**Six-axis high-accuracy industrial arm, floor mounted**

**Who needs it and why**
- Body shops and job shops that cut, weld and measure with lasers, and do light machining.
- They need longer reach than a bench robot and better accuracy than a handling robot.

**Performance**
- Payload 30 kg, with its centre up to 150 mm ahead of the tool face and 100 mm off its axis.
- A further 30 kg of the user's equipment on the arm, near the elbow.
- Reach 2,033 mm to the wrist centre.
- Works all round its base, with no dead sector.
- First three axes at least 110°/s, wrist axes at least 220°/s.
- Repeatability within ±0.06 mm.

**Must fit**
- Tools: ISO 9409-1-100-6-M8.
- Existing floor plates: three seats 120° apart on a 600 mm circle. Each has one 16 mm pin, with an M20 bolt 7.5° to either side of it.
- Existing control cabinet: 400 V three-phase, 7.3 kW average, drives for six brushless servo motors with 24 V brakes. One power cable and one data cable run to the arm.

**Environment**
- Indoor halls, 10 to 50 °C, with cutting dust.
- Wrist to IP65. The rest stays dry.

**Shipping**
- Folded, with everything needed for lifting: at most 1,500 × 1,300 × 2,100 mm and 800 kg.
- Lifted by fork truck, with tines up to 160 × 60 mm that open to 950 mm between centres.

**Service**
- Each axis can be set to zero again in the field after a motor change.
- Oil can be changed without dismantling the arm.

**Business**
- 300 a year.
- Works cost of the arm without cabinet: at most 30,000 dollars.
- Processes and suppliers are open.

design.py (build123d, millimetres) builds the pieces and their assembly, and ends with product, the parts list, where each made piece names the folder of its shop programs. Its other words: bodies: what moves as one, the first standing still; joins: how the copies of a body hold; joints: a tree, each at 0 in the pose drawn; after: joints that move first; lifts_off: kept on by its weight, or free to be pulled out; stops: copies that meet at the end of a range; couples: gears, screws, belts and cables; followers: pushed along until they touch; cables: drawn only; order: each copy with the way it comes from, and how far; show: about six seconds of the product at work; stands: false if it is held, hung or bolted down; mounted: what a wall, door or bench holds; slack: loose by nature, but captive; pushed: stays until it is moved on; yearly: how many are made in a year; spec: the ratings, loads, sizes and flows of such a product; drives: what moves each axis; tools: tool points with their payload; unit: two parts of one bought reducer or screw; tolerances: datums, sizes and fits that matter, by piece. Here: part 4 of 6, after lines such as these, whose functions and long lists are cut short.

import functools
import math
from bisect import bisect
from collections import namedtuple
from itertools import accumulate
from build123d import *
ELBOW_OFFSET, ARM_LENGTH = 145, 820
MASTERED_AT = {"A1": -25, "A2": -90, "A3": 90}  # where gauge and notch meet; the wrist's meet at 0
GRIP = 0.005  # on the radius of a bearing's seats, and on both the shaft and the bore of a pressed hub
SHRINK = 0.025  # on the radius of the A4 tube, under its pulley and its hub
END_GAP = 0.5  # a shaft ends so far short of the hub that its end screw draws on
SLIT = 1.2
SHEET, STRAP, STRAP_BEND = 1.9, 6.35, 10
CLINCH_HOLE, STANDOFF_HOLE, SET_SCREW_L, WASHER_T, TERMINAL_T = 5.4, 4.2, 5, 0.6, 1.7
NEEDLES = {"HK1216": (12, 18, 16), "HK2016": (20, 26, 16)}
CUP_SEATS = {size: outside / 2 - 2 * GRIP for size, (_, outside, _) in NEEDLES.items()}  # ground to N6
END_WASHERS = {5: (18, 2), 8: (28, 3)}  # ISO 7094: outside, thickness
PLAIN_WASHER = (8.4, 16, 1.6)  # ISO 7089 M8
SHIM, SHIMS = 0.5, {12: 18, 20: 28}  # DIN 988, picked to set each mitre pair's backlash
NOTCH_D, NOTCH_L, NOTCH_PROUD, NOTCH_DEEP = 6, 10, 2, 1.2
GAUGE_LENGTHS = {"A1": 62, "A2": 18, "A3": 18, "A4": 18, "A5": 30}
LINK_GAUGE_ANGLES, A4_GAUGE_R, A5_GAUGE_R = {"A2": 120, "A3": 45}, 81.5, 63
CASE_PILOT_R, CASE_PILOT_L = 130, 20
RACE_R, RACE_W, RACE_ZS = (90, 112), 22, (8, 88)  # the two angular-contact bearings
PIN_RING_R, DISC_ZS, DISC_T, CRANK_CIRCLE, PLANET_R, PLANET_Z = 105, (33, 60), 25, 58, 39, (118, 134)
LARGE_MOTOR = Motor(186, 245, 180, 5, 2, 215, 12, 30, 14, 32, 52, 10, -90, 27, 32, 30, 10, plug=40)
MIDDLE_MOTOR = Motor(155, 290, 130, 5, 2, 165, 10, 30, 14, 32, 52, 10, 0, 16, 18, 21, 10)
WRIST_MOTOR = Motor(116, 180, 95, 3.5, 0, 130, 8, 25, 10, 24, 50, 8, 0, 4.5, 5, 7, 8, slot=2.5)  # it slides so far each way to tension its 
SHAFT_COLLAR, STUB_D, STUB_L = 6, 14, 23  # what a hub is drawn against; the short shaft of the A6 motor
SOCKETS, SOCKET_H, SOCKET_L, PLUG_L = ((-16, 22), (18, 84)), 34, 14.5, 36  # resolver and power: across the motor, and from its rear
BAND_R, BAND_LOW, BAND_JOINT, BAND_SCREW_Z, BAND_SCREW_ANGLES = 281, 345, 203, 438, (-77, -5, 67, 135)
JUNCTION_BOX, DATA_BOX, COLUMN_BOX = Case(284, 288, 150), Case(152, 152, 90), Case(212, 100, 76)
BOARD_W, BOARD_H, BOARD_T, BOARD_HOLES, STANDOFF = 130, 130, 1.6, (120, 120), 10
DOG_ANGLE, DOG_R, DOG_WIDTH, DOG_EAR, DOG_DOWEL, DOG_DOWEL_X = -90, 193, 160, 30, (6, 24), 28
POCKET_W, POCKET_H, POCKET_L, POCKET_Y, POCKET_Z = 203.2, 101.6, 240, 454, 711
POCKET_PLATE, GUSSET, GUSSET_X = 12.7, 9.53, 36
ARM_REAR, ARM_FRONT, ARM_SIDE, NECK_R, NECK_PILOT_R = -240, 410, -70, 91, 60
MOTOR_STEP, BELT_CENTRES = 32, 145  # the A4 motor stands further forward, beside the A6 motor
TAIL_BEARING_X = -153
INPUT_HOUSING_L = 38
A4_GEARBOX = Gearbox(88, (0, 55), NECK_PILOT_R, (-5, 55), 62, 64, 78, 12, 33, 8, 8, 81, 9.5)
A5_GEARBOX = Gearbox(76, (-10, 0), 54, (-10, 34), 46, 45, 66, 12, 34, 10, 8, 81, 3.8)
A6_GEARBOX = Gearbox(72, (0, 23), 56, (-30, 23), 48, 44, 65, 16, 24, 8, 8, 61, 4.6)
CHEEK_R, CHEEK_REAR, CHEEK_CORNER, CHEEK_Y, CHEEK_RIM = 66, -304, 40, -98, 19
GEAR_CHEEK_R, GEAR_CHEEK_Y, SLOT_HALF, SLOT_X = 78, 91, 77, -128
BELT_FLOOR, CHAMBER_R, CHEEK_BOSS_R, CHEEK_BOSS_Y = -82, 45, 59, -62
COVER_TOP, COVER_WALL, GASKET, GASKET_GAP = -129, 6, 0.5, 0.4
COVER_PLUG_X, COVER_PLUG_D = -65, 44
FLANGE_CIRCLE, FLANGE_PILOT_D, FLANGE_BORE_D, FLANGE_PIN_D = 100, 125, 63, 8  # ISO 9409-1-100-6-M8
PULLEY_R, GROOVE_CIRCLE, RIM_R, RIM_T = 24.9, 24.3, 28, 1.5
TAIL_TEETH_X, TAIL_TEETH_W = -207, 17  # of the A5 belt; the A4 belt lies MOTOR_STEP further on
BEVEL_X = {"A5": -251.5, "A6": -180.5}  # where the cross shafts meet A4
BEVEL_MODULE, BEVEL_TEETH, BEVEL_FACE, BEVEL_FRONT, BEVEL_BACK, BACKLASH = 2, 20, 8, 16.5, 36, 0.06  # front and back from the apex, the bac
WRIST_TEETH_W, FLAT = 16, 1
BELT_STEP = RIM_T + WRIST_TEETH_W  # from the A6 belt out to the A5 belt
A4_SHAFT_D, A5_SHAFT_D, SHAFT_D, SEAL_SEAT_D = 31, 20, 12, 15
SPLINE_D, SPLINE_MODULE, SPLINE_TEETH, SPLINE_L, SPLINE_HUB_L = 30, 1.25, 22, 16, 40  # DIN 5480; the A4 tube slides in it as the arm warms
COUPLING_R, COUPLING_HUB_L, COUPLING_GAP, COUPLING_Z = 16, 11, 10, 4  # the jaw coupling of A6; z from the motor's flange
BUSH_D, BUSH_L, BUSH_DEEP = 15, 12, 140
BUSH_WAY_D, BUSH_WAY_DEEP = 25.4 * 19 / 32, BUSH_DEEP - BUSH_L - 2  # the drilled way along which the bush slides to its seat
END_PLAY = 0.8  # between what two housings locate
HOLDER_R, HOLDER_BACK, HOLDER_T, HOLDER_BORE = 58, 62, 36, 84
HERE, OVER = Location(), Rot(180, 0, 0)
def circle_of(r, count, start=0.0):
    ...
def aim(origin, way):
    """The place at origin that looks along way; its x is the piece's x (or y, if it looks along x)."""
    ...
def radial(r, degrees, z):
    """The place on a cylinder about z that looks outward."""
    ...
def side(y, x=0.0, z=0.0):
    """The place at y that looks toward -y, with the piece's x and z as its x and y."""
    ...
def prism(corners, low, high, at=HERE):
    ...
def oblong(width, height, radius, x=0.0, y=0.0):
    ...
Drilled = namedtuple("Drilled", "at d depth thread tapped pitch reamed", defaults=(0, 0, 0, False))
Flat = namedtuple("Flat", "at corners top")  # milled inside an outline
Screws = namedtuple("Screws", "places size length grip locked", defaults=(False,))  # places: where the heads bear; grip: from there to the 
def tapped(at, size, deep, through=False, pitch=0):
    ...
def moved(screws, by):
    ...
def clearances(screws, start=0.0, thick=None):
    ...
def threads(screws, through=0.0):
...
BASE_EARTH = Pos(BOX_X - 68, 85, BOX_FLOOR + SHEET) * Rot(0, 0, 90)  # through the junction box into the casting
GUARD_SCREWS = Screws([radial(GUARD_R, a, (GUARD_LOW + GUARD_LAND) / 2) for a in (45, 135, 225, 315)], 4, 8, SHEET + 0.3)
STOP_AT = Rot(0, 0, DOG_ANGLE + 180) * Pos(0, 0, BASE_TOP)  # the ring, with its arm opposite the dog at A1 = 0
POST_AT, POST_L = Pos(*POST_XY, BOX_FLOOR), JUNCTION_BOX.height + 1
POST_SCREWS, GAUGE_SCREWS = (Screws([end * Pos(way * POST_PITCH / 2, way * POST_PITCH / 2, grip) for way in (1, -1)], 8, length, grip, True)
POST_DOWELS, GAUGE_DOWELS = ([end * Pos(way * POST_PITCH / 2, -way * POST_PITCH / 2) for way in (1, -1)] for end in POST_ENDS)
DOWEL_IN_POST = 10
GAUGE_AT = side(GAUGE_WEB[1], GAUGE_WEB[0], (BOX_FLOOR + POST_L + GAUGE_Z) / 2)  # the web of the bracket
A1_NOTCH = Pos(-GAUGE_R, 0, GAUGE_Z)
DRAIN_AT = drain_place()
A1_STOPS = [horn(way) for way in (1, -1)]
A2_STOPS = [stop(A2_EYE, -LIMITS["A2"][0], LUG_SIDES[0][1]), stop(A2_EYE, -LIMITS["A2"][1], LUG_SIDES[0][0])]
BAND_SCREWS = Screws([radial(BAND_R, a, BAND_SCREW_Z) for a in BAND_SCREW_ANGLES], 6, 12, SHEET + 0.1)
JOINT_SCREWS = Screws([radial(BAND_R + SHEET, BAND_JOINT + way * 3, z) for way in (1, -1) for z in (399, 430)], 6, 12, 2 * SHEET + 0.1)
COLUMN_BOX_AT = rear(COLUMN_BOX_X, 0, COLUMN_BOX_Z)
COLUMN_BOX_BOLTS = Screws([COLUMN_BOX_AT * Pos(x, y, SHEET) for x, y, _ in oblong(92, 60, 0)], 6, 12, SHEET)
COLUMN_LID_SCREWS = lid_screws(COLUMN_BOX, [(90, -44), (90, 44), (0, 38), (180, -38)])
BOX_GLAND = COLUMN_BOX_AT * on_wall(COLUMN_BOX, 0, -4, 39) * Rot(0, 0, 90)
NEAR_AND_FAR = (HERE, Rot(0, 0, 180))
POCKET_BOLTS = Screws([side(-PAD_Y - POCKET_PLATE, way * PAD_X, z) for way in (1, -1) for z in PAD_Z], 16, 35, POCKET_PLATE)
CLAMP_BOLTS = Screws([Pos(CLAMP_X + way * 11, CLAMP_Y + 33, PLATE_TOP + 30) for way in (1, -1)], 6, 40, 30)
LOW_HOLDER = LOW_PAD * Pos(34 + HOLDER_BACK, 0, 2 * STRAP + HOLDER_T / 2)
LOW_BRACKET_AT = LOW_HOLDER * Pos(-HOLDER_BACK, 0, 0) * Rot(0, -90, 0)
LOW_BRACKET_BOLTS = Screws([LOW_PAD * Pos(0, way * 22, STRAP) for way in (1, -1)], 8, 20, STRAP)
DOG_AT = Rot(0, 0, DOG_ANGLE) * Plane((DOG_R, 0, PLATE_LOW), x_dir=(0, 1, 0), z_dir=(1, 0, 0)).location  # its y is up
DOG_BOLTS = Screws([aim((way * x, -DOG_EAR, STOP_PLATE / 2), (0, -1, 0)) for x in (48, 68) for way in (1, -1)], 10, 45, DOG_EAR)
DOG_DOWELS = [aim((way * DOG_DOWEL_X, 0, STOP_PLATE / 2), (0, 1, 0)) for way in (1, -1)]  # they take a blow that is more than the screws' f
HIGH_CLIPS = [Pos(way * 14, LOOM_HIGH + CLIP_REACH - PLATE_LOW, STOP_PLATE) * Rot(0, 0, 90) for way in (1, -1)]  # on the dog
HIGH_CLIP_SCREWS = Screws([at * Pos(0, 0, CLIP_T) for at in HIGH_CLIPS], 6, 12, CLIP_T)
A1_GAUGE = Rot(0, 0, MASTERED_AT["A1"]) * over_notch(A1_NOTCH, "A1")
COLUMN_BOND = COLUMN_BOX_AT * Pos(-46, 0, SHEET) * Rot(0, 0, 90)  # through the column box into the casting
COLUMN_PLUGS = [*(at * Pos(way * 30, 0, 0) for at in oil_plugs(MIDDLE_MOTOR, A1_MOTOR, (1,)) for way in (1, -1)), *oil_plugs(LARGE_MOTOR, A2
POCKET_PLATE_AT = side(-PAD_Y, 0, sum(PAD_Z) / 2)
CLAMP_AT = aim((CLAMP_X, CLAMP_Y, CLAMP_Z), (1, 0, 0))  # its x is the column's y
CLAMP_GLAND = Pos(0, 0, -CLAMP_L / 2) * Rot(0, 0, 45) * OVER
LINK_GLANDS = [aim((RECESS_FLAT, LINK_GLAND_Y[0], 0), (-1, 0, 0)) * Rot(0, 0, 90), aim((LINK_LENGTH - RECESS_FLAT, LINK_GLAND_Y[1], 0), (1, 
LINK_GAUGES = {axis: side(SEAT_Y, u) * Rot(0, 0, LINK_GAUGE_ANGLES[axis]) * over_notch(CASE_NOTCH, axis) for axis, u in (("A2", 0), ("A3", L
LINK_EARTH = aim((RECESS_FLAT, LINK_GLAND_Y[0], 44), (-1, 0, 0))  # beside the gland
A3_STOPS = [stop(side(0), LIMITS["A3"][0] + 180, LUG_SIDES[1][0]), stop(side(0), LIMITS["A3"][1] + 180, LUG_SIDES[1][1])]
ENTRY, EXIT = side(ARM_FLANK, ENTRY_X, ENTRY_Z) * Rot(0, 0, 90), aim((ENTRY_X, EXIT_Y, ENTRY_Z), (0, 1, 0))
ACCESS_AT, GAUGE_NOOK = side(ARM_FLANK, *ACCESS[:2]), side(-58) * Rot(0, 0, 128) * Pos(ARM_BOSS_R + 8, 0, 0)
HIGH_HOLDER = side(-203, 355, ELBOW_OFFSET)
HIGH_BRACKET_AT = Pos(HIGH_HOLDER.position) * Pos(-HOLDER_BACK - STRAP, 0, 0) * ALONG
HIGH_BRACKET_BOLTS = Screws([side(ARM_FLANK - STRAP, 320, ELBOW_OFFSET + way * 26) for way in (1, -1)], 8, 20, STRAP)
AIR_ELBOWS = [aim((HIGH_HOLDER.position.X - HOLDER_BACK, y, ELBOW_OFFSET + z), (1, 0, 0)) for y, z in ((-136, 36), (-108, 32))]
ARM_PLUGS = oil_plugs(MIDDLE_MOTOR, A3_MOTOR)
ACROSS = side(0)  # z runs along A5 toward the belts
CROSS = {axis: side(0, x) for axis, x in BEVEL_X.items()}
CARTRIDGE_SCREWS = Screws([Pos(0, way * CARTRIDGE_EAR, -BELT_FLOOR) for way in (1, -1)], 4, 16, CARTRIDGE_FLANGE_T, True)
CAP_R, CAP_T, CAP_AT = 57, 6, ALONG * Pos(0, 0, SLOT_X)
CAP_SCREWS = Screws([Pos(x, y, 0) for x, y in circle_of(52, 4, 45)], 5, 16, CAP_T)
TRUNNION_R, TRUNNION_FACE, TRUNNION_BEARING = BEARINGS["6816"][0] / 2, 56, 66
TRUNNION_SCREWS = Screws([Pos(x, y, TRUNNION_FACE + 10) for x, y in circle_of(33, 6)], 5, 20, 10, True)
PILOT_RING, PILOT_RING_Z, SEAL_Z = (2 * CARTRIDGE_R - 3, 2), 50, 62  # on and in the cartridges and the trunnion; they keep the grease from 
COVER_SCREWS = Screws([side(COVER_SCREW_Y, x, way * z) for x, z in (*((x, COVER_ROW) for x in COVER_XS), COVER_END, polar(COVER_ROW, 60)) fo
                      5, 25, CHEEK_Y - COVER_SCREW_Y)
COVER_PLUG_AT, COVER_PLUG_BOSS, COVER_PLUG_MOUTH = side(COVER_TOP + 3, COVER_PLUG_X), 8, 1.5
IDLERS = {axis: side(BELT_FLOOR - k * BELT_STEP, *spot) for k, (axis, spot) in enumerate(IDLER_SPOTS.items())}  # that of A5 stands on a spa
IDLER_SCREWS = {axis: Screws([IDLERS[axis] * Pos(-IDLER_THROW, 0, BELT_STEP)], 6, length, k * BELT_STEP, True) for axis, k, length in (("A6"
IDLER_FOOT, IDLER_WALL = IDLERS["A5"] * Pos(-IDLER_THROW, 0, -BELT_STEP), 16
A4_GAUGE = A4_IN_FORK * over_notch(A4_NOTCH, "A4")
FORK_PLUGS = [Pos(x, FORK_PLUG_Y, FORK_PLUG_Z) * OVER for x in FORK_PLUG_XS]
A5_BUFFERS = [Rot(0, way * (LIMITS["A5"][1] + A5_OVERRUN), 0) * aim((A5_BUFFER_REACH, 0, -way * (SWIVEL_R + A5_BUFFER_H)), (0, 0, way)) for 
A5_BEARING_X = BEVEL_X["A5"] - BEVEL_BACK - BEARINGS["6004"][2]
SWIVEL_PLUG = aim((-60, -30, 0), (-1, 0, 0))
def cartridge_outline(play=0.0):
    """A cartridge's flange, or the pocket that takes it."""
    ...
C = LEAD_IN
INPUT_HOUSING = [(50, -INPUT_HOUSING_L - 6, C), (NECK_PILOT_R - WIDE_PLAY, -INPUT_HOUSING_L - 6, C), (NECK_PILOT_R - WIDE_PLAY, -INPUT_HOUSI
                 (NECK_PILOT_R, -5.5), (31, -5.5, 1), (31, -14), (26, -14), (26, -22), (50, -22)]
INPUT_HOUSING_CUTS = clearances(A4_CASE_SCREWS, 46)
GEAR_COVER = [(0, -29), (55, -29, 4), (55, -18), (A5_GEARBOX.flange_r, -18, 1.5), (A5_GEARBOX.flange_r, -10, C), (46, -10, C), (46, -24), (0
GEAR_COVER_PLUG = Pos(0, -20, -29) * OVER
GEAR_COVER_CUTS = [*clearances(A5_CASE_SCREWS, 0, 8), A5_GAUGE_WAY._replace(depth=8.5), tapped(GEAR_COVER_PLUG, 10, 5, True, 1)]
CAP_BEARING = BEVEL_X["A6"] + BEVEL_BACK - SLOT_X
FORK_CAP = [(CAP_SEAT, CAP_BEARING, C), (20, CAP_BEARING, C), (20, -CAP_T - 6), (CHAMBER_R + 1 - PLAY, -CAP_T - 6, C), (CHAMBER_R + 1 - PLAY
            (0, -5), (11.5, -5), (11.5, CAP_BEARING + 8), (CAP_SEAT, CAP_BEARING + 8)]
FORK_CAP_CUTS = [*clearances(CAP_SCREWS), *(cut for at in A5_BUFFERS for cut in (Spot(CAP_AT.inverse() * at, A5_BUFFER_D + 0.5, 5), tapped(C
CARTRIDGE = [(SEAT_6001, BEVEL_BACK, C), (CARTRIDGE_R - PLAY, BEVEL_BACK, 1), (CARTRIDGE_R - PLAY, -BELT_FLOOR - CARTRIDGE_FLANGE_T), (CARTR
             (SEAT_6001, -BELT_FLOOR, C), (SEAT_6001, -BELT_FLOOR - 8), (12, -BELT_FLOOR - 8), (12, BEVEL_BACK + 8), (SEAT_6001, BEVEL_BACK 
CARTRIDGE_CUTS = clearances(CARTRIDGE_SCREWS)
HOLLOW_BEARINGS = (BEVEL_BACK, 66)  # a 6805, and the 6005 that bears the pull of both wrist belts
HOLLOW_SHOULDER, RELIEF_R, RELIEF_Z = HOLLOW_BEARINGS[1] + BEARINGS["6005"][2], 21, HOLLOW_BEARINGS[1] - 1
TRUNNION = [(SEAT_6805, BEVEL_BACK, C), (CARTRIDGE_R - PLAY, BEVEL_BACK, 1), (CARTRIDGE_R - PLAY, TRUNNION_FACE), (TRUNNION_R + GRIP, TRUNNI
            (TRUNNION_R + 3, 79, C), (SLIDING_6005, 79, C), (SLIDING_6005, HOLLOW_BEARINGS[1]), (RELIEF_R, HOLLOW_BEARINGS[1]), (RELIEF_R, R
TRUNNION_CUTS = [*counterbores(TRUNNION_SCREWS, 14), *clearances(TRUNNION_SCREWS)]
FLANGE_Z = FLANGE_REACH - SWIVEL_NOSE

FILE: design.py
TOOL_FLANGE = [(A6_GEARBOX.output_r + 2, 29, C), (68, 29, 1), (68, 46, 2), (59, 46), (59, 57), (FLANGE_PILOT_D / 2, 57), (FLANGE_PILOT_D / 2, FLANGE_Z, 1), (FLANGE_BORE_D / 2, FLANGE_Z, 1),
               (FLANGE_BORE_D / 2, A6_GEARBOX.output_z + 12), (INPUTS[A6_GEARBOX][3], A6_GEARBOX.output_z + 12, C), (INPUTS[A6_GEARBOX][3], A6_GEARBOX.output_z, C), (A6_GEARBOX.output_r + 2, A6_GEARBOX.output_z)]
FLANGE_LINE = zero_line(68, 29, 46)
TOOL_FLANGE_CUTS = [*clearances(A6_OUTPUT_SCREWS), Drilled(gearbox_dowel(A6_GEARBOX) * Pos(0, 0, 12), 6, 13, reamed=True), *(tapped(Pos(x, y, FLANGE_Z), 8, 14) for x, y in circle_of(FLANGE_CIRCLE / 2, 6, 30)),
                    Drilled(Pos(FLANGE_CIRCLE / 2, 0, FLANGE_Z), FLANGE_PIN_D, 10, reamed=True), FLANGE_LINE]
PLUG_TIP, PLUG_RELIEF = 1 - COVER_PLUG_BOSS, GASKET_GAP - 2.3
COVER_PLUG = [(0, PLUG_TIP), (15, PLUG_TIP, 1), (15, PLUG_RELIEF), (13.8, PLUG_RELIEF), (13.8, GASKET_GAP), (COVER_PLUG_D / 2, GASKET_GAP), (COVER_PLUG_D / 2, 3, C), (0, 3)]
COVER_PLUG_CUTS = [Flat(Pos(0, 0, 1), oblong(2.4, 24, 1.19), 3)]

# pulleys: the section as turned, the tooth gaps (where they end, and the open face), holes, and the ends of a flatted bore
Pulley = namedtuple("Pulley", "profile grooves cuts flatted", defaults=((), None))
BLANK_R = PULLEY_R + 0.1
MOTOR_TEETH, MOTOR_PULLEY_END, MOTOR_BORE = TAIL_TEETH_X - ARM_REAR, WRIST_MOTOR.shaft_l + END_GAP, WRIST_MOTOR.shaft / 2
MOTOR_PULLEY = Pulley([(MOTOR_BORE, SHAFT_COLLAR, C), (20, SHAFT_COLLAR, C), (20, MOTOR_TEETH - RIM_T), (RIM_R, MOTOR_TEETH - RIM_T), (RIM_R, MOTOR_TEETH), (BLANK_R, MOTOR_TEETH), (BLANK_R, MOTOR_PULLEY_END, 1),
                       (MOTOR_BORE, MOTOR_PULLEY_END, C)], (MOTOR_TEETH, MOTOR_PULLEY_END))
KEYWAY_TO = WRIST_MOTOR.shaft / 2 + 3.3  # DIN 6885
TAIL_RIM = [(BLANK_R, 0, C), (BLANK_R, TAIL_TEETH_W), (RIM_R, TAIL_TEETH_W), (RIM_R, TAIL_TEETH_W + RIM_T)]
# The A5 pulley goes on last, inside the arm: its hub is a slit collar, whose screw is reached through the hole in the arm's side
COLLAR_OUT, COLLAR_START, COLLAR_END, COLLAR_RECESS = 22, TAIL_TEETH_W + RIM_T + 0.2 + SLIT, MOTOR_STEP - END_PLAY, 4
COLLAR_SCREW = Screws([aim((6, 15.5, (COLLAR_START + COLLAR_END) / 2), (1, 0, 0))], 5, 16, 6 + SLIT / 2, True)
COLLAR_POCKET = Flat(COLLAR_SCREW.places[0], oblong(20, 9.5, 4.7, 5.25), 14)  # for the screw's head

A5_PULLEY = Pulley([(COUPLING_R + 1.5, 0, C), *TAIL_RIM, (COLLAR_OUT, TAIL_TEETH_W + RIM_T), (COLLAR_OUT, COLLAR_END, C), (A5_SHAFT_D / 2, COLLAR_END, C), (A5_SHAFT_D / 2, COLLAR_RECESS), (COUPLING_R + 1.5, COLLAR_RECESS)],
                   (TAIL_TEETH_W, 0), [COLLAR_POCKET, *clearances(COLLAR_SCREW, thick=5.2), *threads(COLLAR_SCREW, 18)])
# The A4 tube is shrunk into its pulley and its hub; a set screw in each is the second lock
A4_HUB_R, A4_TUBE_STOP, A4_PULLEY_END = 20, 18, 46
A4_SET_SCREWS = {"A4 pulley": radial(A4_HUB_R, 0, A4_PULLEY_END - 6), "Spline hub": radial(A4_HUB_R, 0, 8)}
A4_PULLEY = Pulley([(CUP_SEATS["HK2016"], 0, C), *TAIL_RIM, (23, TAIL_TEETH_W + RIM_T), (23, 22), (A4_HUB_R + GRIP, 22), (A4_HUB_R + GRIP, A4_PULLEY_END, C), (A4_SHAFT_D / 2, A4_PULLEY_END, C),
                    (A4_SHAFT_D / 2, A4_TUBE_STOP), (CUP_SEATS["HK2016"], A4_TUBE_STOP)], (TAIL_TEETH_W, 0), [tapped(A4_SET_SCREWS["A4 pulley"], 5, A4_HUB_R - A4_SHAFT_D / 2, True)])
SPLINE_BORE, SPLINE_START = SPLINE_D / 2 - SPLINE_MODULE - 0.25, SPLINE_HUB_L - SPLINE_L
SPLINE_HUB = [(A4_SHAFT_D / 2, 0, C), (A4_HUB_R, 0, C), (A4_HUB_R, SPLINE_HUB_L, C), (SPLINE_BORE, SPLINE_HUB_L, 1.8), (SPLINE_BORE, SPLINE_START), (A4_SHAFT_D / 2, SPLINE_START)]
SPLINE_HUB_CUTS = [tapped(A4_SET_SCREWS["Spline hub"], 5, A4_HUB_R - A4_SHAFT_D / 2, True)]
SPLINE_HUB_X = ARM_FRONT + INPUT_HOUSING_L + INPUTS[A4_GEARBOX][2][0] - END_PLAY - SPLINE_HUB_L
WRIST_PULLEY = Pulley([(4.95, 0), (8.5, 0), (8.5, 0.5), (RIM_R, 0.5), (RIM_R, RIM_T), (BLANK_R, RIM_T), (BLANK_R, BELT_STEP, C), (4.95, BELT_STEP)], (RIM_T, BELT_STEP), flatted=(0, BELT_STEP))
OUTER_TEETH, CROSS_HUB_END = BELT_STEP + RIM_T, 28.5
CROSS_PULLEY = Pulley([(4.95, 0), (8.5, 0), (8.5, 1), (11, 1, C), (11, OUTER_TEETH - 1), (RIM_R, OUTER_TEETH - 1), (RIM_R, OUTER_TEETH), (BLANK_R, OUTER_TEETH), (BLANK_R, 2 * BELT_STEP, C), (10.5, 2 * BELT_STEP, C),
                       (10.5, CROSS_HUB_END), (4.95, CROSS_HUB_END)], (OUTER_TEETH, 2 * BELT_STEP), flatted=(0, CROSS_HUB_END))
INNER_BELT, HOLLOW_END, HOLLOW_SEAT = RIM_T - BELT_FLOOR, BELT_STEP + 1 - BELT_FLOOR, CUP_SEATS["HK1216"]
HOLLOW_NEEDLES = HOLLOW_END - END_GAP - NEEDLES["HK1216"][2]
HOLLOW_SHAFT = Pulley([(6.5, BEVEL_FRONT, C), (10 + GRIP, BEVEL_FRONT, C), (10 + GRIP, BEVEL_BACK), (12.5 + GRIP, BEVEL_BACK, C), (12.5 + GRIP, HOLLOW_SHOULDER), (14.4, HOLLOW_SHOULDER), (14.4, INNER_BELT),
                       (BLANK_R, INNER_BELT, C), (BLANK_R, HOLLOW_END - 1), (RIM_R, HOLLOW_END - 1), (RIM_R, HOLLOW_END), (HOLLOW_SEAT, HOLLOW_END, C), (HOLLOW_SEAT, HOLLOW_NEEDLES), (6.5, HOLLOW_NEEDLES)],
                      (HOLLOW_END - 1, INNER_BELT))


def pulley(spec, *cores):
    with BuildPart() as piece:
        add(turned(spec.profile))
        with BuildSketch(Plane.XY.offset(min(spec.grooves))):
            Circle(RIM_R + 1)
            add(toothed_outline(), mode=Mode.SUBTRACT)
        extrude(amount=abs(spec.grooves[1] - spec.grooves[0]), mode=Mode.SUBTRACT)
        if spec.flatted:
            add(flatted(SHAFT_D - 2 * GRIP, *spec.flatted), mode=Mode.SUBTRACT)
    return machined(piece.part, spec.cuts, cores)


def shaft_flat(d, low, high):
    """The cut that gives a shaft along z its flat toward +x."""
    return Flat(radial(d / 2 - FLAT, 0, (low + high) / 2), oblong(high - low, d, 0), 2)


# shafts: diameter, bore, the start, each step's radius and end, the lengths of the flats at both ends, and holes in the ends.
# Hubs are pressed on the flats, 0.02 tight, up to a shoulder or the flat's end; what lies between runs in a needle bearing or passes freely.
Shaft = namedtuple("Shaft", "d bore start steps flats cuts", defaults=((0, 0), ()))
A4_TUBE, A5_TUBE, GEAR_SEAT = 31.75, 20.637, BEVEL_BACK - BEVEL_FRONT
A4_START, A4_END = TAIL_TEETH_X + MOTOR_STEP + A4_TUBE_STOP, SPLINE_HUB_X + SPLINE_START
A4_SHAFT = Shaft(A4_SHAFT_D, 25.4, A4_START, [(A4_SHAFT_D / 2 + SHRINK, A4_START + 30), (A4_TUBE / 2, SPLINE_HUB_X - 2), (A4_SHAFT_D / 2 + SHRINK, A4_END)])
A5_SHAFT_END = ARM_LENGTH + BEVEL_X["A5"] - BEVEL_FRONT
A5_SHAFT = Shaft(A5_SHAFT_D, 14.287, TAIL_TEETH_X + COLLAR_RECESS + 1, [(A5_SHAFT_D / 2 - GRIP, A4_START + 4), (A5_TUBE / 2, ARM_LENGTH + A5_BEARING_X), (A5_SHAFT_D / 2 + GRIP, A5_SHAFT_END)],
                 (0, GEAR_SEAT), [Drilled(Pos(0, 0, A5_SHAFT_END), BUSH_WAY_D, BUSH_WAY_DEEP), Drilled(Pos(0, 0, A5_SHAFT_END), BUSH_D, BUSH_DEEP, reamed=True)])
A6_SHAFT_END, A6_TIP = ARM_LENGTH + SLOT_X + CAP_BEARING + 8, GEAR_SEAT + 8  # its tip carries a bearing too
A6_SHAFT = Shaft(SHAFT_D, 0, ARM_REAR + COUPLING_Z + COUPLING_HUB_L + COUPLING_GAP, [(SHAFT_D / 2 - GRIP, A6_SHAFT_END - A6_TIP), (SHAFT_D / 2 + GRIP, A6_SHAFT_END)], (0, A6_TIP))
CROSS_SCREWS = {axis: end_screw(Pos(0, 0, hub - BELT_FLOOR), 5, 16) for axis, hub in (("A5", CROSS_HUB_END), ("A6", BELT_STEP))}
CROSS_SHAFTS = {axis: Shaft(SHAFT_D, 0, BEVEL_FRONT, [(SHAFT_D / 2 + GRIP, BEVEL_BACK + 8), (SEAL_SEAT_D / 2, -BELT_FLOOR - 8), (SHAFT_D / 2 + GRIP, hub - END_GAP - BELT_FLOOR)],
                            (GEAR_SEAT, hub - END_GAP), threads(CROSS_SCREWS[axis])) for axis, hub in (("A5", CROSS_HUB_END), ("A6", BELT_STEP))}
SWIVEL_HUB, SWIVEL_END = INPUTS[A5_GEARBOX][2][0] - GEAR_CHEEK_Y, OUTER_TEETH + BELT_STEP - BELT_FLOOR
SWIVEL_SCREW = end_screw(Pos(0, 0, SWIVEL_HUB) * OVER, 5, 16)
SWIVEL_SHAFT = Shaft(SHAFT_D, 0, SWIVEL_HUB + END_GAP, [(SHAFT_D / 2 + GRIP, SWIVEL_HUB + A5_INPUT_SEAT), (SHAFT_D / 2 - GRIP, SWIVEL_END - BELT_STEP), (SHAFT_D / 2 + GRIP, SWIVEL_END)],
                     (A5_INPUT_SEAT - END_GAP, BELT_STEP), threads(SWIVEL_SCREW))


def shaft_steps(spec):
    """Radius, from, to."""
    return [(r, low, high) for (r, high), low in zip(spec.steps, [spec.start, *(end for _, end in spec.steps)])]


def shaft_flats(spec):
    end = spec.steps[-1][1]
    return [span for span in ((spec.start, spec.start + spec.flats[0]), (end - spec.flats[1], end)) if span[1] > span[0]]


def shaft_profile(spec, stock=0.0):
    """Its ends, and a shoulder that a seal slides over, have lead-ins."""
    outer = [corner for r, low, high in shaft_steps(spec) for corner in ((r + stock, low), (r + stock, high))]
    lead = [k in (0, len(outer) - 1) or corner[0] == SEAL_SEAT_D / 2 + stock for k, corner in enumerate(outer)]
    return [(spec.bore / 2, spec.start), *((*corner, 0.4) if led else corner for corner, led in zip(outer, lead)), (spec.bore / 2, spec.steps[-1][1])]


def shaft(spec):
    return machined(turned(shaft_profile(spec)), [*(shaft_flat(spec.d, *span) for span in shaft_flats(spec)), *spec.cuts])


def make_input_housing():
    return machined(turned(INPUT_HOUSING), INPUT_HOUSING_CUTS)


def make_gear_cover():
    return machined(turned(GEAR_COVER), GEAR_COVER_CUTS)


def make_fork_cap():
    return machined(turned(FORK_CAP), FORK_CAP_CUTS)


@functools.cache
def make_cartridge():
    with BuildPart() as cartridge:
        add(turned(CARTRIDGE))
        add(prism(cartridge_outline(), BEVEL_BACK, -BELT_FLOOR), mode=Mode.INTERSECT)
    return machined(cartridge.part, CARTRIDGE_CUTS, [ring_groove(PILOT_RING, PILOT_RING_Z)])


def make_trunnion():
    return machined(turned(TRUNNION), TRUNNION_CUTS, [ring_groove(PILOT_RING, PILOT_RING_Z)])


def make_tool_flange():
    """ISO 9409-1-100-6-M8."""
    return machined(turned(TOOL_FLANGE), TOOL_FLANGE_CUTS)


def make_cover_plug():
    return machined(turned(COVER_PLUG), COVER_PLUG_CUTS)


@functools.cache
def make_motor_pulley():
    return pulley(MOTOR_PULLEY, prism(oblong(KEYWAY_TO, WRIST_MOTOR.key, 0, KEYWAY_TO / 2), 0, MOTOR_PULLEY_END))


def make_a4_pulley():
    return pulley(A4_PULLEY)


def make_a5_pulley():
    across = prism(oblong(2 * RIM_R, RIM_R, 0, 0, RIM_R / 2), COLLAR_START - SLIT, COLLAR_START)
    return pulley(A5_PULLEY, across, slit(RIM_R, COLLAR_START - SLIT / 2, COLLAR_END))


@functools.cache
def make_wrist_pulley():
    return pulley(WRIST_PULLEY)


def make_cross_pulley():
    return pulley(CROSS_PULLEY)


def make_hollow_shaft():
    return machined(pulley(HOLLOW_SHAFT), [shaft_flat(A5_SHAFT_D, BEVEL_FRONT, BEVEL_BACK)])


def make_spline_hub():
    return machined(turned(SPLINE_HUB), SPLINE_HUB_CUTS, [prism(spline_outline(), SPLINE_START, SPLINE_HUB_L)])


def make_a4_shaft():
    return shaft(A4_SHAFT)


def make_a5_shaft():
    return shaft(A5_SHAFT)


def make_a6_shaft():
    return shaft(A6_SHAFT)


def make_cross_shaft():
    return shaft(CROSS_SHAFTS["A5"])


def make_short_cross_shaft():
    return shaft(CROSS_SHAFTS["A6"])


def make_swivel_shaft():
    return shaft(SWIVEL_SHAFT)


# ================================================================ every copy: where it stands, what it moves with, and when it goes in
PLACES, BODIES, JOINS, GROUPS = {}, {"base": []}, [], []
UP = HERE


def copies(name, body, *places):
    known = PLACES.setdefault(name, [])
    names = [f"{name}-{len(known) + k + 1}" for k in range(len(places))]
    known += places
    BODIES.setdefault(body, []).extend(names)
    return names


def point(at, x=0.0, y=0.0, z=0.0):
    return [round(v, 3) for v in (at * Pos(x, y, z)).position]


def way(at, x=0.0, y=0.0, z=1.0):
    return [round(v, 6) for v in ((at * Pos(x, y, z)).position - at.position).normalized()]


def put(names, at=None, travel=0):
    """A step of the order: they come in against the z of this place."""
    return {"put": names} if at is None else {"put": names, "from": way(at), "travel": travel}


def one(name, body, at, travel=0, side=None):
    return put(copies(name, body, at), (at if side is None else side) if travel else None, travel)


def round_the_corner(step, at, travel):
    """The step, with a second move along the z of this place."""
    return {"put": step["put"], "path": [[round(v * step["travel"], 3) for v in step["from"]], [round(v * travel, 3) for v in way(at)]]}


def aside(name, steps, at, travel):
    """What is built on the bench, and the step that fits it."""
    GROUPS.append({"group": name, "steps": steps})
    return put([f"@{name}"], at, travel)


def screw_name(screws, kind="Cap screw"):
    """A screw that clamps less than its diameter is locked, too."""
    return f"{kind} M{screws.size}x{screws.length}" + ", thread lock" * (screws.locked or screws.grip < screws.size)


def screwed(body, frame, screws, kind="Cap screw", travel=0):
    steps = {}
    for at in screws.places:
        at = frame * at
        steps.setdefault(tuple(way(at)), put([], at, travel or screws.length + 15))["put"] += copies(screw_name(screws, kind), body, at)
    return list(steps.values())


def buttoned(body, frame, screws):
    return screwed(body, frame, screws, "Button screw")


def bonded(body, frame, screws):
    """Button screws; the first stands on a serrated washer, which earths the coated sheet."""
    first, *rest = screws.places
    return [one(f"Lock washer M{screws.size}", body, frame * first, 15), *buttoned(body, frame, screws._replace(places=[first * Pos(0, 0, WASHER_T), *rest]))]


def joined(a, b, how="press"):
    JOINS.append([a, b, how])


def fitted(name, body, at, to, travel, side=None, how="press"):
    step = one(name, body, at, travel, side)
    joined(step["put"][0], to, how)
    return step


def end_screwed(body, frame, screws):
    washer = one(f"End washer M{screws.size}", body, frame * screws.places[0] * Pos(0, 0, -END_WASHERS[screws.size][1]), 20)
    return [washer, *screwed(body, frame, screws)]


def notched(body, at, holder):
    return fitted("Zero notch", body, at * Pos(0, 0, NOTCH_PROUD), holder, 12)


def gauge(axis, body, at):
    return one(f"Gauge cartridge {GAUGE_LENGTHS[axis]}", body, at, GAUGE_LENGTHS[axis] + 6)


def earth_point(body, at):
    return [one("Lock washer", body, at, 20), one("Ring terminal", body, at * Pos(0, 0, WASHER_T), 20), one("Earth screw", body, earth_screw(at).places[0], 20)]


def clinched(sheet, body, frame, screws):
    steps = [one("Clinch nut", body, frame * at, 6) for at in nut_places(screws)]
    for step in steps:
        joined(step["put"][0], f"{sheet}-1")
    return steps


def earthed(sheet, body, at):
    steps = [one("Earth stud", body, at, 20, at * OVER), one("Lock washer", body, at * Pos(0, 0, SHEET), 20), one("Ring terminal", body, at * Pos(0, 0, SHEET + WASHER_T), 20),
             one("Lock nut M5", body, at * Pos(0, 0, SHEET + WASHER_T + TERMINAL_T), 20)]
    joined(steps[0]["put"][0], f"{sheet}-1")
    return steps


def o_ring(ring, body, at, travel):
    return one("O-ring {:g}x{:g}".format(*ring), body, at, travel)


def bearing(size, at, inside, outside, side=None, travel=40, outer="press"):
    """inside and outside: the body and the copy that hold each ring. An outer ring that goes in blind slides in, with retaining compound."""
    rings = copies(f"Bearing {size} inner ring", inside[0], at) + copies(f"Bearing {size} outer ring", outside[0], at)
    for ring, (_, holder), how in zip(rings, (inside, outside), ("press", outer)):
        joined(ring, holder, how)
    return put(rings, at if side is None else side, travel)


def bent_in(name, body, at):
    return {"put": copies(name, body, at), "in_place": "threaded"}


def grub(hub, at):
    """The set screw of a hub on the A4 tube."""
    return one("Set screw, thread lock", "A4 shaft", at * A4_SET_SCREWS[hub] * Pos(0, 0, A4_SHAFT_D / 2 + SHRINK + SET_SCREW_L - A4_HUB_R), 14)


MOTORS = {"Large motor": LARGE_MOTOR, "Middle motor": MIDDLE_MOTOR, "Wrist motor": WRIST_MOTOR}
MOTOR_PLUGS, DRIVEN_BY, PLUG_NAMES = {}, {}, {23: "Motor plug", 40: "Motor plug M40"}


def motor_unit(axis, name, at, body, rotor):
    motor = MOTORS[name]
    _, front, back, _ = motor_rooms(motor)
    parts = [copies(f"{name} {part}", rotor if "rotor" in part else body, at)[0] for part in ("stator", "stub rotor" if axis == "A6" else "rotor", "case", "brake", "resolver")]
    DRIVEN_BY[axis], MOTOR_PLUGS[axis] = parts[:2], [at * mouth for mouth in motor_sockets(motor)]
    seal = copies(f"{name} seal", body, at * motor_seal(motor)) if motor.cord else []
    return parts + seal + copies(f"{name} bearing", body, at * Pos(0, 0, front), at * Pos(0, 0, back - 12))


def motor_fixings(axis, name, at, body):
    motor = MOTORS[name]
    screws = motor_screws(motor)
    washers = [put(copies("Washer M8", body, *(at * p * Pos(0, 0, -PLAIN_WASHER[2]) for p in screws.places)), at * OVER, 20)] if motor.slot else []
    return [*washers, *screwed(body, at, screws), *(one(PLUG_NAMES[size], body, mouth, 14) for size, mouth in zip(plug_sizes(motor), MOTOR_PLUGS[axis]))]


def main_motor(axis, name, at, body, travel):
    motor, rotor = MOTORS[name], f"{axis} rotor"
    bench = [put(motor_unit(axis, name, at, body, rotor)), o_ring(motor_ring(motor), body, at * Pos(0, 0, motor.pilot_l / 2), 70)]
    pinion = one("Reducer pinion", rotor, at * BEHIND.inverse(), 60)
    GEARED_BY[axis].insert(0, pinion["put"][0])
    return [aside(f"{axis} motor", [*bench, pinion, *screwed(rotor, at, hub_screw(motor))], at * OVER, travel), *motor_fixings(axis, name, at, body)]


GEARED_BY = {}


def main_reducer(axis, case, output, on, moves):
    """The case stands on the motor's link, turned so that its notch meets the link arm's gauge."""
    GEARED_BY[axis] = copies("Drained reducer output" if axis == "A1" else "Reducer output", moves, output)
    turn = case * Rot(0, 0, LINK_GAUGE_ANGLES[axis] + abs(MASTERED_AT[axis])) if axis in LINK_GAUGE_ANGLES else case
    parts = [*copies("Reducer case", on, turn), *GEARED_BY[axis], *copies("Reducer seal", on, case), *copies("Reducer bearing", on, *(case * Pos(0, 0, z) for z in RACE_ZS)),
             *copies("Reducer disc", moves, *(output * Pos(0, 0, z) for z in DISC_ZS)), *copies("Reducer crank", moves, *(output * at for at in CRANKS))]
    fitting = one("Hose nipple", moves, output * OUTPUT_DRAIN, 20) if axis == "A1" else notched(on, turn * CASE_NOTCH, parts[0])
    bench = [put(parts), o_ring(CASE_RING, on, case * Pos(0, 0, -CASE_PILOT_L / 2) * OVER, 60), fitting]
    return [aside(f"{axis} reducer", bench, case, 200), *screwed(on, case, CASE_BOLTS)]


def output_bolts(body, output, travel):
    return [*screwed(body, output, OUTPUT_BOLTS, travel=travel), *screwed(body, output, OUTPUT_BIG_BOLTS, travel=travel)]


def wrist_reducer(axis, case, output, on, moves, driven):
    GEARED_BY[axis] = copies(f"{axis} reducer input", driven, case) + copies(f"{axis} reducer output", moves, output)
    return [*GEARED_BY[axis], *copies(f"{axis} reducer case", on, case), *copies(f"{axis} reducer discs", moves, output)]


def gland(body, at):
    return [one("Conduit gland", body, at, 30), *screwed(body, at, gland_screws(HERE))]


def plugged(body, frame, places, name="Oil plug"):
    return [one(name, body, frame * at, 30) for at in places]


def buffers(body, frame, stops):
    return [one("Buffer", body, frame * at, 30) for at, _ in stops]


def lidded(name, body, at, case, screws, *more):
    """more: other screws that go into the lid."""
    bench = [one(name, body, at * lid_place(case)), *(step for each in (screws, *more) for step in clinched(name, body, at, each))]
    return [aside(name.lower(), bench, at, 30), *bonded(body, at, screws)]


def socketed(name, at, socket):
    return [one(name, "base", at, 30), *screwed("base", at, socket_screws(socket))]


def hose_holder(name, body, at, bracket):
    steps = [one(name, body, bracket), one("Hose holder", body, at, 30, at * Rot(0, 90, 0)), *screwed(body, at, HOLDER_BOLTS), one("Hose bush", body, at, 60)]
    joined(steps[-1]["put"][0], steps[1]["put"][0], "snap")
    return steps

def base_steps():
    junction, data = BASE * JUNCTION_AT, BASE * DATA_AT
    standoffs = copies("Standoff", "base", *(data * at * Pos(0, 0, -STANDOFF - BOARD_T) for at in BOARD_SCREWS.places))
    for standoff in standoffs:
        joined(standoff, "Data box-1")
    data_box = [one("Data box", "base", data), put(standoffs, data * OVER, 20), *clinched("Data box", "base", data * DATA_SOCKET_AT, socket_screws(DATA_SOCKET)),
                *socketed("Data socket", data * DATA_SOCKET_AT, DATA_SOCKET), one("Grommet", "base", data * DATA_PORT * Pos(0, 0, SHEET + 0.05), 20)]
    box = [one("Junction box", "base", junction), *clinched("Junction box", "base", BASE, DATA_SCREWS), *earthed("Junction box", "base", junction * JUNCTION_EARTH),
           one("Edge trim", "base", junction * LOOM_WINDOW_AT, 20)]
    guard = [one("Loom guard", "base", BASE), one("Loom clip", "base", BASE * LOW_CLIP, 20), *buttoned("base", BASE, LOW_CLIP_SCREW), one("Lock nut M6", "base", BASE * LOW_CLIP * Pos(0, 0, -SHEET - 0.05) * OVER, 20)]
    socket = lid_place(JUNCTION_BOX) * MOTOR_SOCKET_AT
    return [one("Base frame", "base", BASE), *buffers("base", BASE, A1_STOPS), one("Stop ring", "A1 stop", BASE * STOP_AT, 60), aside("loom guard", guard, UP, 400), *bonded("base", BASE, GUARD_SCREWS),
            one("Drum cover", "base", BASE, 400), *bonded("base", BASE, DRUM_SCREWS), one("Drain valve", "base", BASE * DRAIN_AT, 40),
            aside("junction box", box, junction, 150), *(round_the_corner(step, junction, 200) for step in (*screwed("base", BASE, JUNCTION_BOLTS), *earth_point("base", BASE * BASE_EARTH))), *gauge_steps(),
            aside("data box", data_box, data, 60), *bonded("base", BASE, DATA_SCREWS), one("Resolver board", "base", data * BOARD_AT, 100), *screwed("base", data, BOARD_SCREWS),
            *lidded("Data box lid", "base", data, DATA_BOX, DATA_LID_SCREWS), *lidded("Junction box lid", "base", junction, JUNCTION_BOX, JUNCTION_LID_SCREWS, moved(socket_screws(MOTOR_SOCKET), socket)),
            *socketed("Motor socket", junction * socket, MOTOR_SOCKET)]


def gauge_steps():
    post = [one("Gauge post", "base", BASE * POST_AT), *(fitted("Dowel 6x16", "base", BASE * at * Pos(0, 0, -DOWEL_IN_POST), "Gauge post-1", 20) for at in POST_DOWELS + GAUGE_DOWELS)]
    bracket = [one("Gauge bracket", "base", BASE * GAUGE_AT), notched("base", BASE * A1_NOTCH, "Gauge bracket-1")]
    return [aside("gauge post", post, UP, POST_L + 30), *screwed("base", BASE, POST_SCREWS), aside("A1 notch", bracket, UP, 30), *screwed("base", BASE, GAUGE_SCREWS)]


def column_steps():
    dowels = [fitted("Dowel 6x24", "column", DOG_AT * at * Pos(0, 0, -DOG_DOWEL[1] / 2), "Rotating column-1", 20, OVER) for at in DOG_DOWELS]
    dog = [one("Stop dog", "column", DOG_AT), *(one("Loom clip", "column", DOG_AT * at, 20) for at in HIGH_CLIPS), *buttoned("column", DOG_AT, HIGH_CLIP_SCREWS)]
    box = [one("Column box", "column", COLUMN_BOX_AT), *clinched("Column box", "column", BOX_GLAND, gland_screws(HERE)), *earthed("Column box", "column", COLUMN_BOX_AT * COLUMN_EARTH)]
    bench = [one("Rotating column", "column", HERE), *dowels, *main_reducer("A1", WAIST, BASE * WAIST, "column", "base"), aside("stop dog", dog, OVER, 130), *screwed("column", DOG_AT, DOG_BOLTS, travel=110),
             one("Band", "column", HERE, 150, OVER), one("Band strap", "column", HERE, 30, radial(0, BAND_JOINT, 0)), *bonded("column", HERE, BAND_SCREWS), *bonded("column", HERE, JOINT_SCREWS)]
    return [aside("column", bench, UP, 250), *output_bolts("base", BASE * WAIST, 400), gauge("A1", "column", A1_GAUGE), *plugged("column", HERE, COLUMN_PLUGS), *main_motor("A1", "Middle motor", A1_MOTOR, "column", 640),
            *main_reducer("A2", SHOULDER, LINK * LINK_EYES[0], "column", "link"), *main_motor("A2", "Large motor", A2_MOTOR, "column", 280), *buffers("column", HERE, A2_STOPS),
            aside("column box", box, COLUMN_BOX_AT, 100), *buttoned("column", HERE, COLUMN_BOX_BOLTS), *earth_point("column", COLUMN_BOND), *gland("column", BOX_GLAND),
            *lidded("Column box lid", "column", COLUMN_BOX_AT, COLUMN_BOX, COLUMN_LID_SCREWS),
            one("Conduit clamp", "column", CLAMP_AT, 100, side(0)), *screwed("column", HERE, CLAMP_BOLTS), *gland("column", CLAMP_AT * CLAMP_GLAND),
            aside("lower hose holder", hose_holder("Lower hose bracket", "column", LOW_HOLDER, LOW_BRACKET_AT), side(0) * OVER, 80), *screwed("column", HERE, LOW_BRACKET_BOLTS)]


def pocket_steps(turn, name):
    plate, tube = copies("Pocket plate", "column", turn * POCKET_PLATE_AT), copies("Pocket tube", "column", turn * Pos(0, -POCKET_Y, POCKET_Z))
    gussets = copies("Pocket gusset", "column", *(turn * Plane((x + GUSSET / 2, 0, 0), x_dir=(0, -1, 0), z_dir=(-1, 0, 0)).location for x in (GUSSET_X, -GUSSET_X)))
    for gusset in gussets:
        joined(gusset, plate[0], "weld")
        joined(gusset, tube[0], "weld")
    return [aside(name, [put(plate), put(gussets, turn * side(0), 30), put(tube, UP, 100)], UP, 130),
            *(round_the_corner(put(copies(screw_name(POCKET_BOLTS), "column", turn * at), turn * at, 50), turn * aim((0, 0, 0), (at.position.X, 0, 0)), 120) for at in POCKET_BOLTS.places)]


def link_steps():
    rings = [copies("Wear ring", f"wear ring {k + 1}", at)[0] for k, at in enumerate(WEAR_RINGS)]
    glands = [step for at in LINK_GLANDS for step in gland("link", LINK * at)]
    gauges = [gauge(axis, "link", LINK * at) for axis, at in LINK_GAUGES.items()]
    return [one("Link arm", "link", LINK, 200, side(0)), *output_bolts("link", LINK * LINK_EYES[0], 200)], [*earth_point("link", LINK * LINK_EARTH), *glands, *gauges, *(put([ring], side(0), 100) for ring in rings)]


def tail_steps():
    line = ARM * A4_LINE
    a4, a5, hub, back = line * Pos(0, 0, TAIL_TEETH_X + MOTOR_STEP), line * Pos(0, 0, TAIL_TEETH_X), line * Pos(0, 0, SPLINE_HUB_X), line * OVER
    tube = [one("A4 pulley", "A4 shaft", a4), fitted("Needle bearing HK2016", "A4 shaft", a4 * Pos(0, 0, END_GAP), "A4 pulley-1", 30, back),
            bearing("6908", line * Pos(0, 0, TAIL_BEARING_X), ("A4 shaft", "A4 pulley-1"), ("arm", "Arm housing-1"), outer="glue"), fitted("A4 shaft", "A4 shaft", line, "A4 pulley-1", 60), grub("A4 pulley", a4),
            fitted("Spline hub", "A4 shaft", hub, "A4 shaft-1", 40), grub("Spline hub", hub)]
    first = [aside("A4 shaft", tube, back, 720)]
    last = [fitted("A5 pulley", "A5 shaft", a5, "A5 shaft-1", 120, back, "clamp"), *screwed("A5 shaft", a5, COLLAR_SCREW, travel=100)]
    for axis, belt in (("A4", a4 * Rot(0, 0, 180)), ("A5", a5 * Rot(0, 0, 90))):
        at, rotor = ARM * WRIST_MOTORS[axis], f"{axis} rotor"
        bench = [put(motor_unit(axis, "Wrist motor", at, "arm", rotor))]
        bench += [one("Motor pulley", rotor, at, 60), *end_screwed(rotor, at, hub_screw(WRIST_MOTOR))]
        last += [bent_in("Tail belt", "arm", belt * Pos(0, 0, 1)), aside(f"{axis} motor", bench, back, 120), *motor_fixings(axis, "Wrist motor", at, "arm")]
    at, jaws = ARM * WRIST_MOTORS["A6"], COUPLING_Z + COUPLING_HUB_L
    bench = [put(motor_unit("A6", "Wrist motor", at, "arm", "A6 shaft"))]
    bench += [fitted("Coupling motor hub", "A6 shaft", at * Pos(0, 0, COUPLING_Z), DRIVEN_BY["A6"][1], 30, how="clamp"), one("Coupling spider", "A6 shaft", at * Pos(0, 0, jaws), 20)]
    last += [fitted("Coupling shaft hub", "A6 shaft", at * Pos(0, 0, jaws + COUPLING_GAP + COUPLING_HUB_L) * Rot(0, 0, 90) * OVER, "A6 shaft-1", 60, how="clamp"),
             aside("A6 motor", bench, back, 80), *motor_fixings("A6", "Wrist motor", at, "arm"), one("Access cap", "arm", ARM * ACCESS_AT, 30)]
    joined("Access cap-1", "Arm housing-1")
    return first, last


def geared(body, at, bore, shaft, side=OVER):
    """A shim and a mitre gear, in the order in which they go on from this side."""
    steps = [one(f"Shim {bore}", body, at * Pos(0, 0, BEVEL_BACK - SHIM), 40, at * side), fitted(f"Mitre gear {bore}", body, at, shaft, 40, at * side)]
    return steps if side is OVER else steps[::-1]


def sealed(shaft, body, at, housing):
    """The lip seal in a cartridge or the trunnion, and the O-ring round it."""
    return [fitted(f"Shaft seal {shaft}", body, at * Pos(0, 0, SEAL_Z) * OVER, housing, 40), o_ring(PILOT_RING, body, at * Pos(0, 0, PILOT_RING_Z) * OVER, 30)]


def cartridge_steps(axis):
    at, body = FORK * CROSS[axis], f"{axis} cross shaft"
    name, wheel = {"A5": ("Cross shaft", "Cross pulley"), "A6": ("Short cross shaft", "Wrist pulley")}[axis]
    housing, pin = copies("Bevel cartridge", "fork", at), copies(name, body, at)
    seats = ((body, pin[0]), ("fork", housing[0]))
    bench = [put(housing), *sealed(SEAL_SEAT_D, "fork", at, housing[0]), bearing("6001", at * Pos(0, 0, BEVEL_BACK), *seats, at * OVER), put(pin, at, 120), bearing("6001", at * Pos(0, 0, -BELT_FLOOR - 8), *seats),
             *geared(body, at, SHAFT_D, pin[0]), fitted(wheel, body, at * Pos(0, 0, -BELT_FLOOR), pin[0], 50), *end_screwed(body, at, CROSS_SCREWS[axis])]
    return [aside(f"{axis} cartridge", bench, at, 120), *screwed("fork", at, CARTRIDGE_SCREWS)]


def fork_steps():
    line, unit, output, cap = ARM * A4_LINE, ARM * A4_UNIT, FORK * A4_IN_FORK, FORK * CAP_AT
    housing = [one("Input housing", "arm", unit), fitted("Shaft seal", "arm", unit * Pos(0, 0, -14), "Input housing-1", 30)]
    reducer = [put(wrist_reducer("A4", unit, output, "arm", "fork", "A4 shaft")), notched("arm", unit * A4_NOTCH, "A4 reducer case-1"), *plugged("arm", unit, A4_PLUGS, "Grease plug")]
    tube = [one("A5 shaft", "A5 shaft", line), fitted("Shaft bush", "A5 shaft", line * Pos(0, 0, A5_SHAFT_END - BUSH_DEEP + 1), "A5 shaft-1", BUSH_DEEP + 15),
            bearing("6004", FORK * ALONG * Pos(0, 0, A5_BEARING_X), ("A5 shaft", "A5 shaft-1"), ("fork", "Wrist fork-1"), outer="glue"),
            *geared("A5 shaft", FORK * ALONG * Pos(0, 0, BEVEL_X["A5"]) * OVER, A5_SHAFT_D, "A5 shaft-1")]
    core = [one("A6 shaft", "A6 shaft", line), *geared("A6 shaft", FORK * ALONG * Pos(0, 0, BEVEL_X["A6"]), SHAFT_D, "A6 shaft-1", HERE),
            bearing("6001", cap * Pos(0, 0, CAP_BEARING), ("A6 shaft", "A6 shaft-1"), ("fork", "Fork cap-1"), outer="glue")]
    return [aside("input housing", housing, line, 60), aside("A4 reducer", reducer, line, 70), *screwed("arm", unit, A4_CASE_SCREWS),
            one("Wrist fork", "fork", FORK, 40, line), *screwed("fork", output, A4_OUTPUT_SCREWS, travel=400), gauge("A4", "fork", FORK * A4_GAUGE), aside("A5 shaft", tube, line, 1100),
            *cartridge_steps("A5"), *cartridge_steps("A6"), aside("A6 shaft", core, line, 1150), one("Fork cap", "fork", cap, 240), *screwed("fork", cap, CAP_SCREWS),
            *(one("A5 buffer", "fork", FORK * at, 20) for at in A5_BUFFERS), *plugged("fork", FORK, FORK_PLUGS)]


def swivel_steps():
    across, pitch, nose, far = FORK * ACROSS, SWIVEL * ACROSS, SWIVEL * A6_UNIT, FORK * A5_UNIT
    seats = (("hollow shaft", "Hollow shaft-1"), ("swivel", "Trunnion-1"))
    housing = [one("Swivel housing", "swivel", SWIVEL), notched("swivel", SWIVEL * A5_NOTCH, "Swivel housing-1")]
    trunnion = [one("Trunnion", "swivel", pitch), bearing("6816", across * Pos(0, 0, TRUNNION_BEARING), ("swivel", "Trunnion-1"), ("fork", "Wrist fork-1"), pitch * OVER, 60, "glue"),
                *sealed(25, "swivel", pitch, "Trunnion-1"), bearing("6805", pitch * Pos(0, 0, HOLLOW_BEARINGS[0]), *seats, pitch * OVER)]
    hollow = [one("Hollow shaft", "hollow shaft", pitch), fitted("Needle bearing HK1216", "hollow shaft", pitch * Pos(0, 0, HOLLOW_NEEDLES + END_GAP / 2), "Hollow shaft-1", 30),
              bearing("6005", pitch * Pos(0, 0, HOLLOW_BEARINGS[1]), *seats, pitch * OVER, 70, "glue")]
    trunnion += [aside("hollow shaft", hollow, pitch, 120), *geared("hollow shaft", pitch, A5_SHAFT_D, "Hollow shaft-1")]
    inner = [one("Swivel shaft", "swivel shaft", across), fitted("Wrist pulley", "swivel shaft", across * Pos(0, 0, SWIVEL_END) * OVER, "Swivel shaft-1", 50, across)]
    sixth = [put(wrist_reducer("A6", nose, nose, "swivel", "flange", "A6 input")), *geared("A6 input", SWIVEL * ALONG, SHAFT_D, "A6 reducer input-1")]
    joined("Swivel shaft-1", "A5 reducer input-1")
    belts = []
    for axis, at in IDLERS.items():
        spacer = [one("Idler spacer", "fork", FORK * IDLER_FOOT, 50)] if axis == "A5" else []
        belts += [bent_in(f"{axis} wrist belt", "fork", FORK * CROSS[axis] * Pos(0, 0, RIM_T + 0.5 - at.position.Y)), *spacer,
                  put(copies("Idler hub", "fork", FORK * at) + copies("Idler roller", f"{axis} idler", FORK * at), across, 50), *buttoned("fork", FORK, IDLER_SCREWS[axis])]
    return [aside("swivel housing", housing, nose, 200), put(wrist_reducer("A5", far, SWIVEL * A5_UNIT, "fork", "swivel", "swivel shaft"), far * OVER, 80),
            *screwed("swivel", SWIVEL * A5_UNIT, A5_OUTPUT_SCREWS), aside("trunnion", trunnion, across, 120), *screwed("swivel", pitch, TRUNNION_SCREWS, travel=60),
            aside("swivel shaft", inner, across, 260), *end_screwed("swivel shaft", across, SWIVEL_SCREW), one("Gear cover", "fork", far, 40, far * OVER), *screwed("fork", far, A5_CASE_SCREWS),
            gauge("A5", "fork", FORK * A5_GAUGE), *plugged("fork", far, [GEAR_COVER_PLUG], "Grease plug"),
            aside("A6 reducer", sixth, nose, 130), *screwed("swivel", nose, A6_CASE_SCREWS), one("Tool flange", "flange", nose, 40), *screwed("flange", nose, A6_OUTPUT_SCREWS),
            *plugged("swivel", SWIVEL, [SWIVEL_PLUG]), *belts, one("Cover gasket", "fork", FORK * side(CHEEK_Y + (GASKET - GASKET_GAP) / 2), 40), one("Belt cover", "fork", FORK, 40, across),
            *screwed("fork", FORK, COVER_SCREWS), one("Plug gasket", "fork", FORK * COVER_PLUG_AT * Pos(0, 0, (GASKET_GAP - GASKET) / 2), 30), one("Cover plug", "fork", FORK * COVER_PLUG_AT, 30)]


def arm_steps():
    first, last = tail_steps()
    holder = hose_holder("Upper hose bracket", "arm", ARM * HIGH_HOLDER, ARM * HIGH_BRACKET_AT)
    bench = [one("Arm housing", "arm", ARM), *main_reducer("A3", ARM * ELBOW, LINK * LINK_EYES[1], "arm", "link"), *plugged("arm", ARM, ARM_PLUGS),
             *main_motor("A3", "Middle motor", ARM * A3_MOTOR, "arm", 240), *buffers("arm", ARM, A3_STOPS),
             *first, *fork_steps(), *swivel_steps(), *last, *gland("arm", ARM * ENTRY), *gland("arm", ARM * EXIT),
             aside("upper hose holder", holder, side(0), 60), *screwed("arm", ARM, HIGH_BRACKET_BOLTS), *(one("Air elbow", "arm", ARM * at, 20) for at in AIR_ELBOWS)]
    return [aside("arm", bench, side(0) * OVER, 200), *output_bolts("link", LINK * LINK_EYES[1], 200)]


WEAR_RINGS = [aim((324, -337, 636), (0.5, -0.1, 1)), aim((335, -336, 672), (0.15, 0, 1))]
PARKED_HOLDER = Pos(-58, -437, POCKET_Z + POCKET_H / 2 + HOLDER_T / 2) * Rot(0, 0, 160)


def order_of_assembly():
    link, link_fittings = link_steps()
    steps = [*base_steps(), *column_steps(), *link, *arm_steps(), *link_fittings, *pocket_steps(NEAR_AND_FAR[0], "near pocket"), *pocket_steps(NEAR_AND_FAR[1], "far pocket"),
             one("Hose holder", "column", PARKED_HOLDER, 60)]
    joined(steps[-1]["put"][0], "Pocket tube-1", "rests")  # a loose part that a shipping strap holds on the pocket; the strap is left out
    return [*GROUPS, *steps]


ORDER = order_of_assembly()


# ================================================================ harness
def run(d, *stretches, finish="black plastic"):
    """A cable through stretches (body, frame, points); a point (x, y, z, direction) is clamped."""
    through = [[body, point(frame, *p[:3]), *([way(frame, *p[3])] if len(p) > 3 else [])] for body, frame, points in stretches for p in points]
    return {"d": d, "finish": finish, "through": through}


def through(body, at, *zs):
    """A stretch along the z of a place."""
    return body, at, [(0, 0, z, (0, 0, 1 if zs[-1] >= zs[0] else -1)) for z in zs]


def into(body, plug):
    return body, plug, [(0, 0, PLUG_L, (0, 0, -1))]
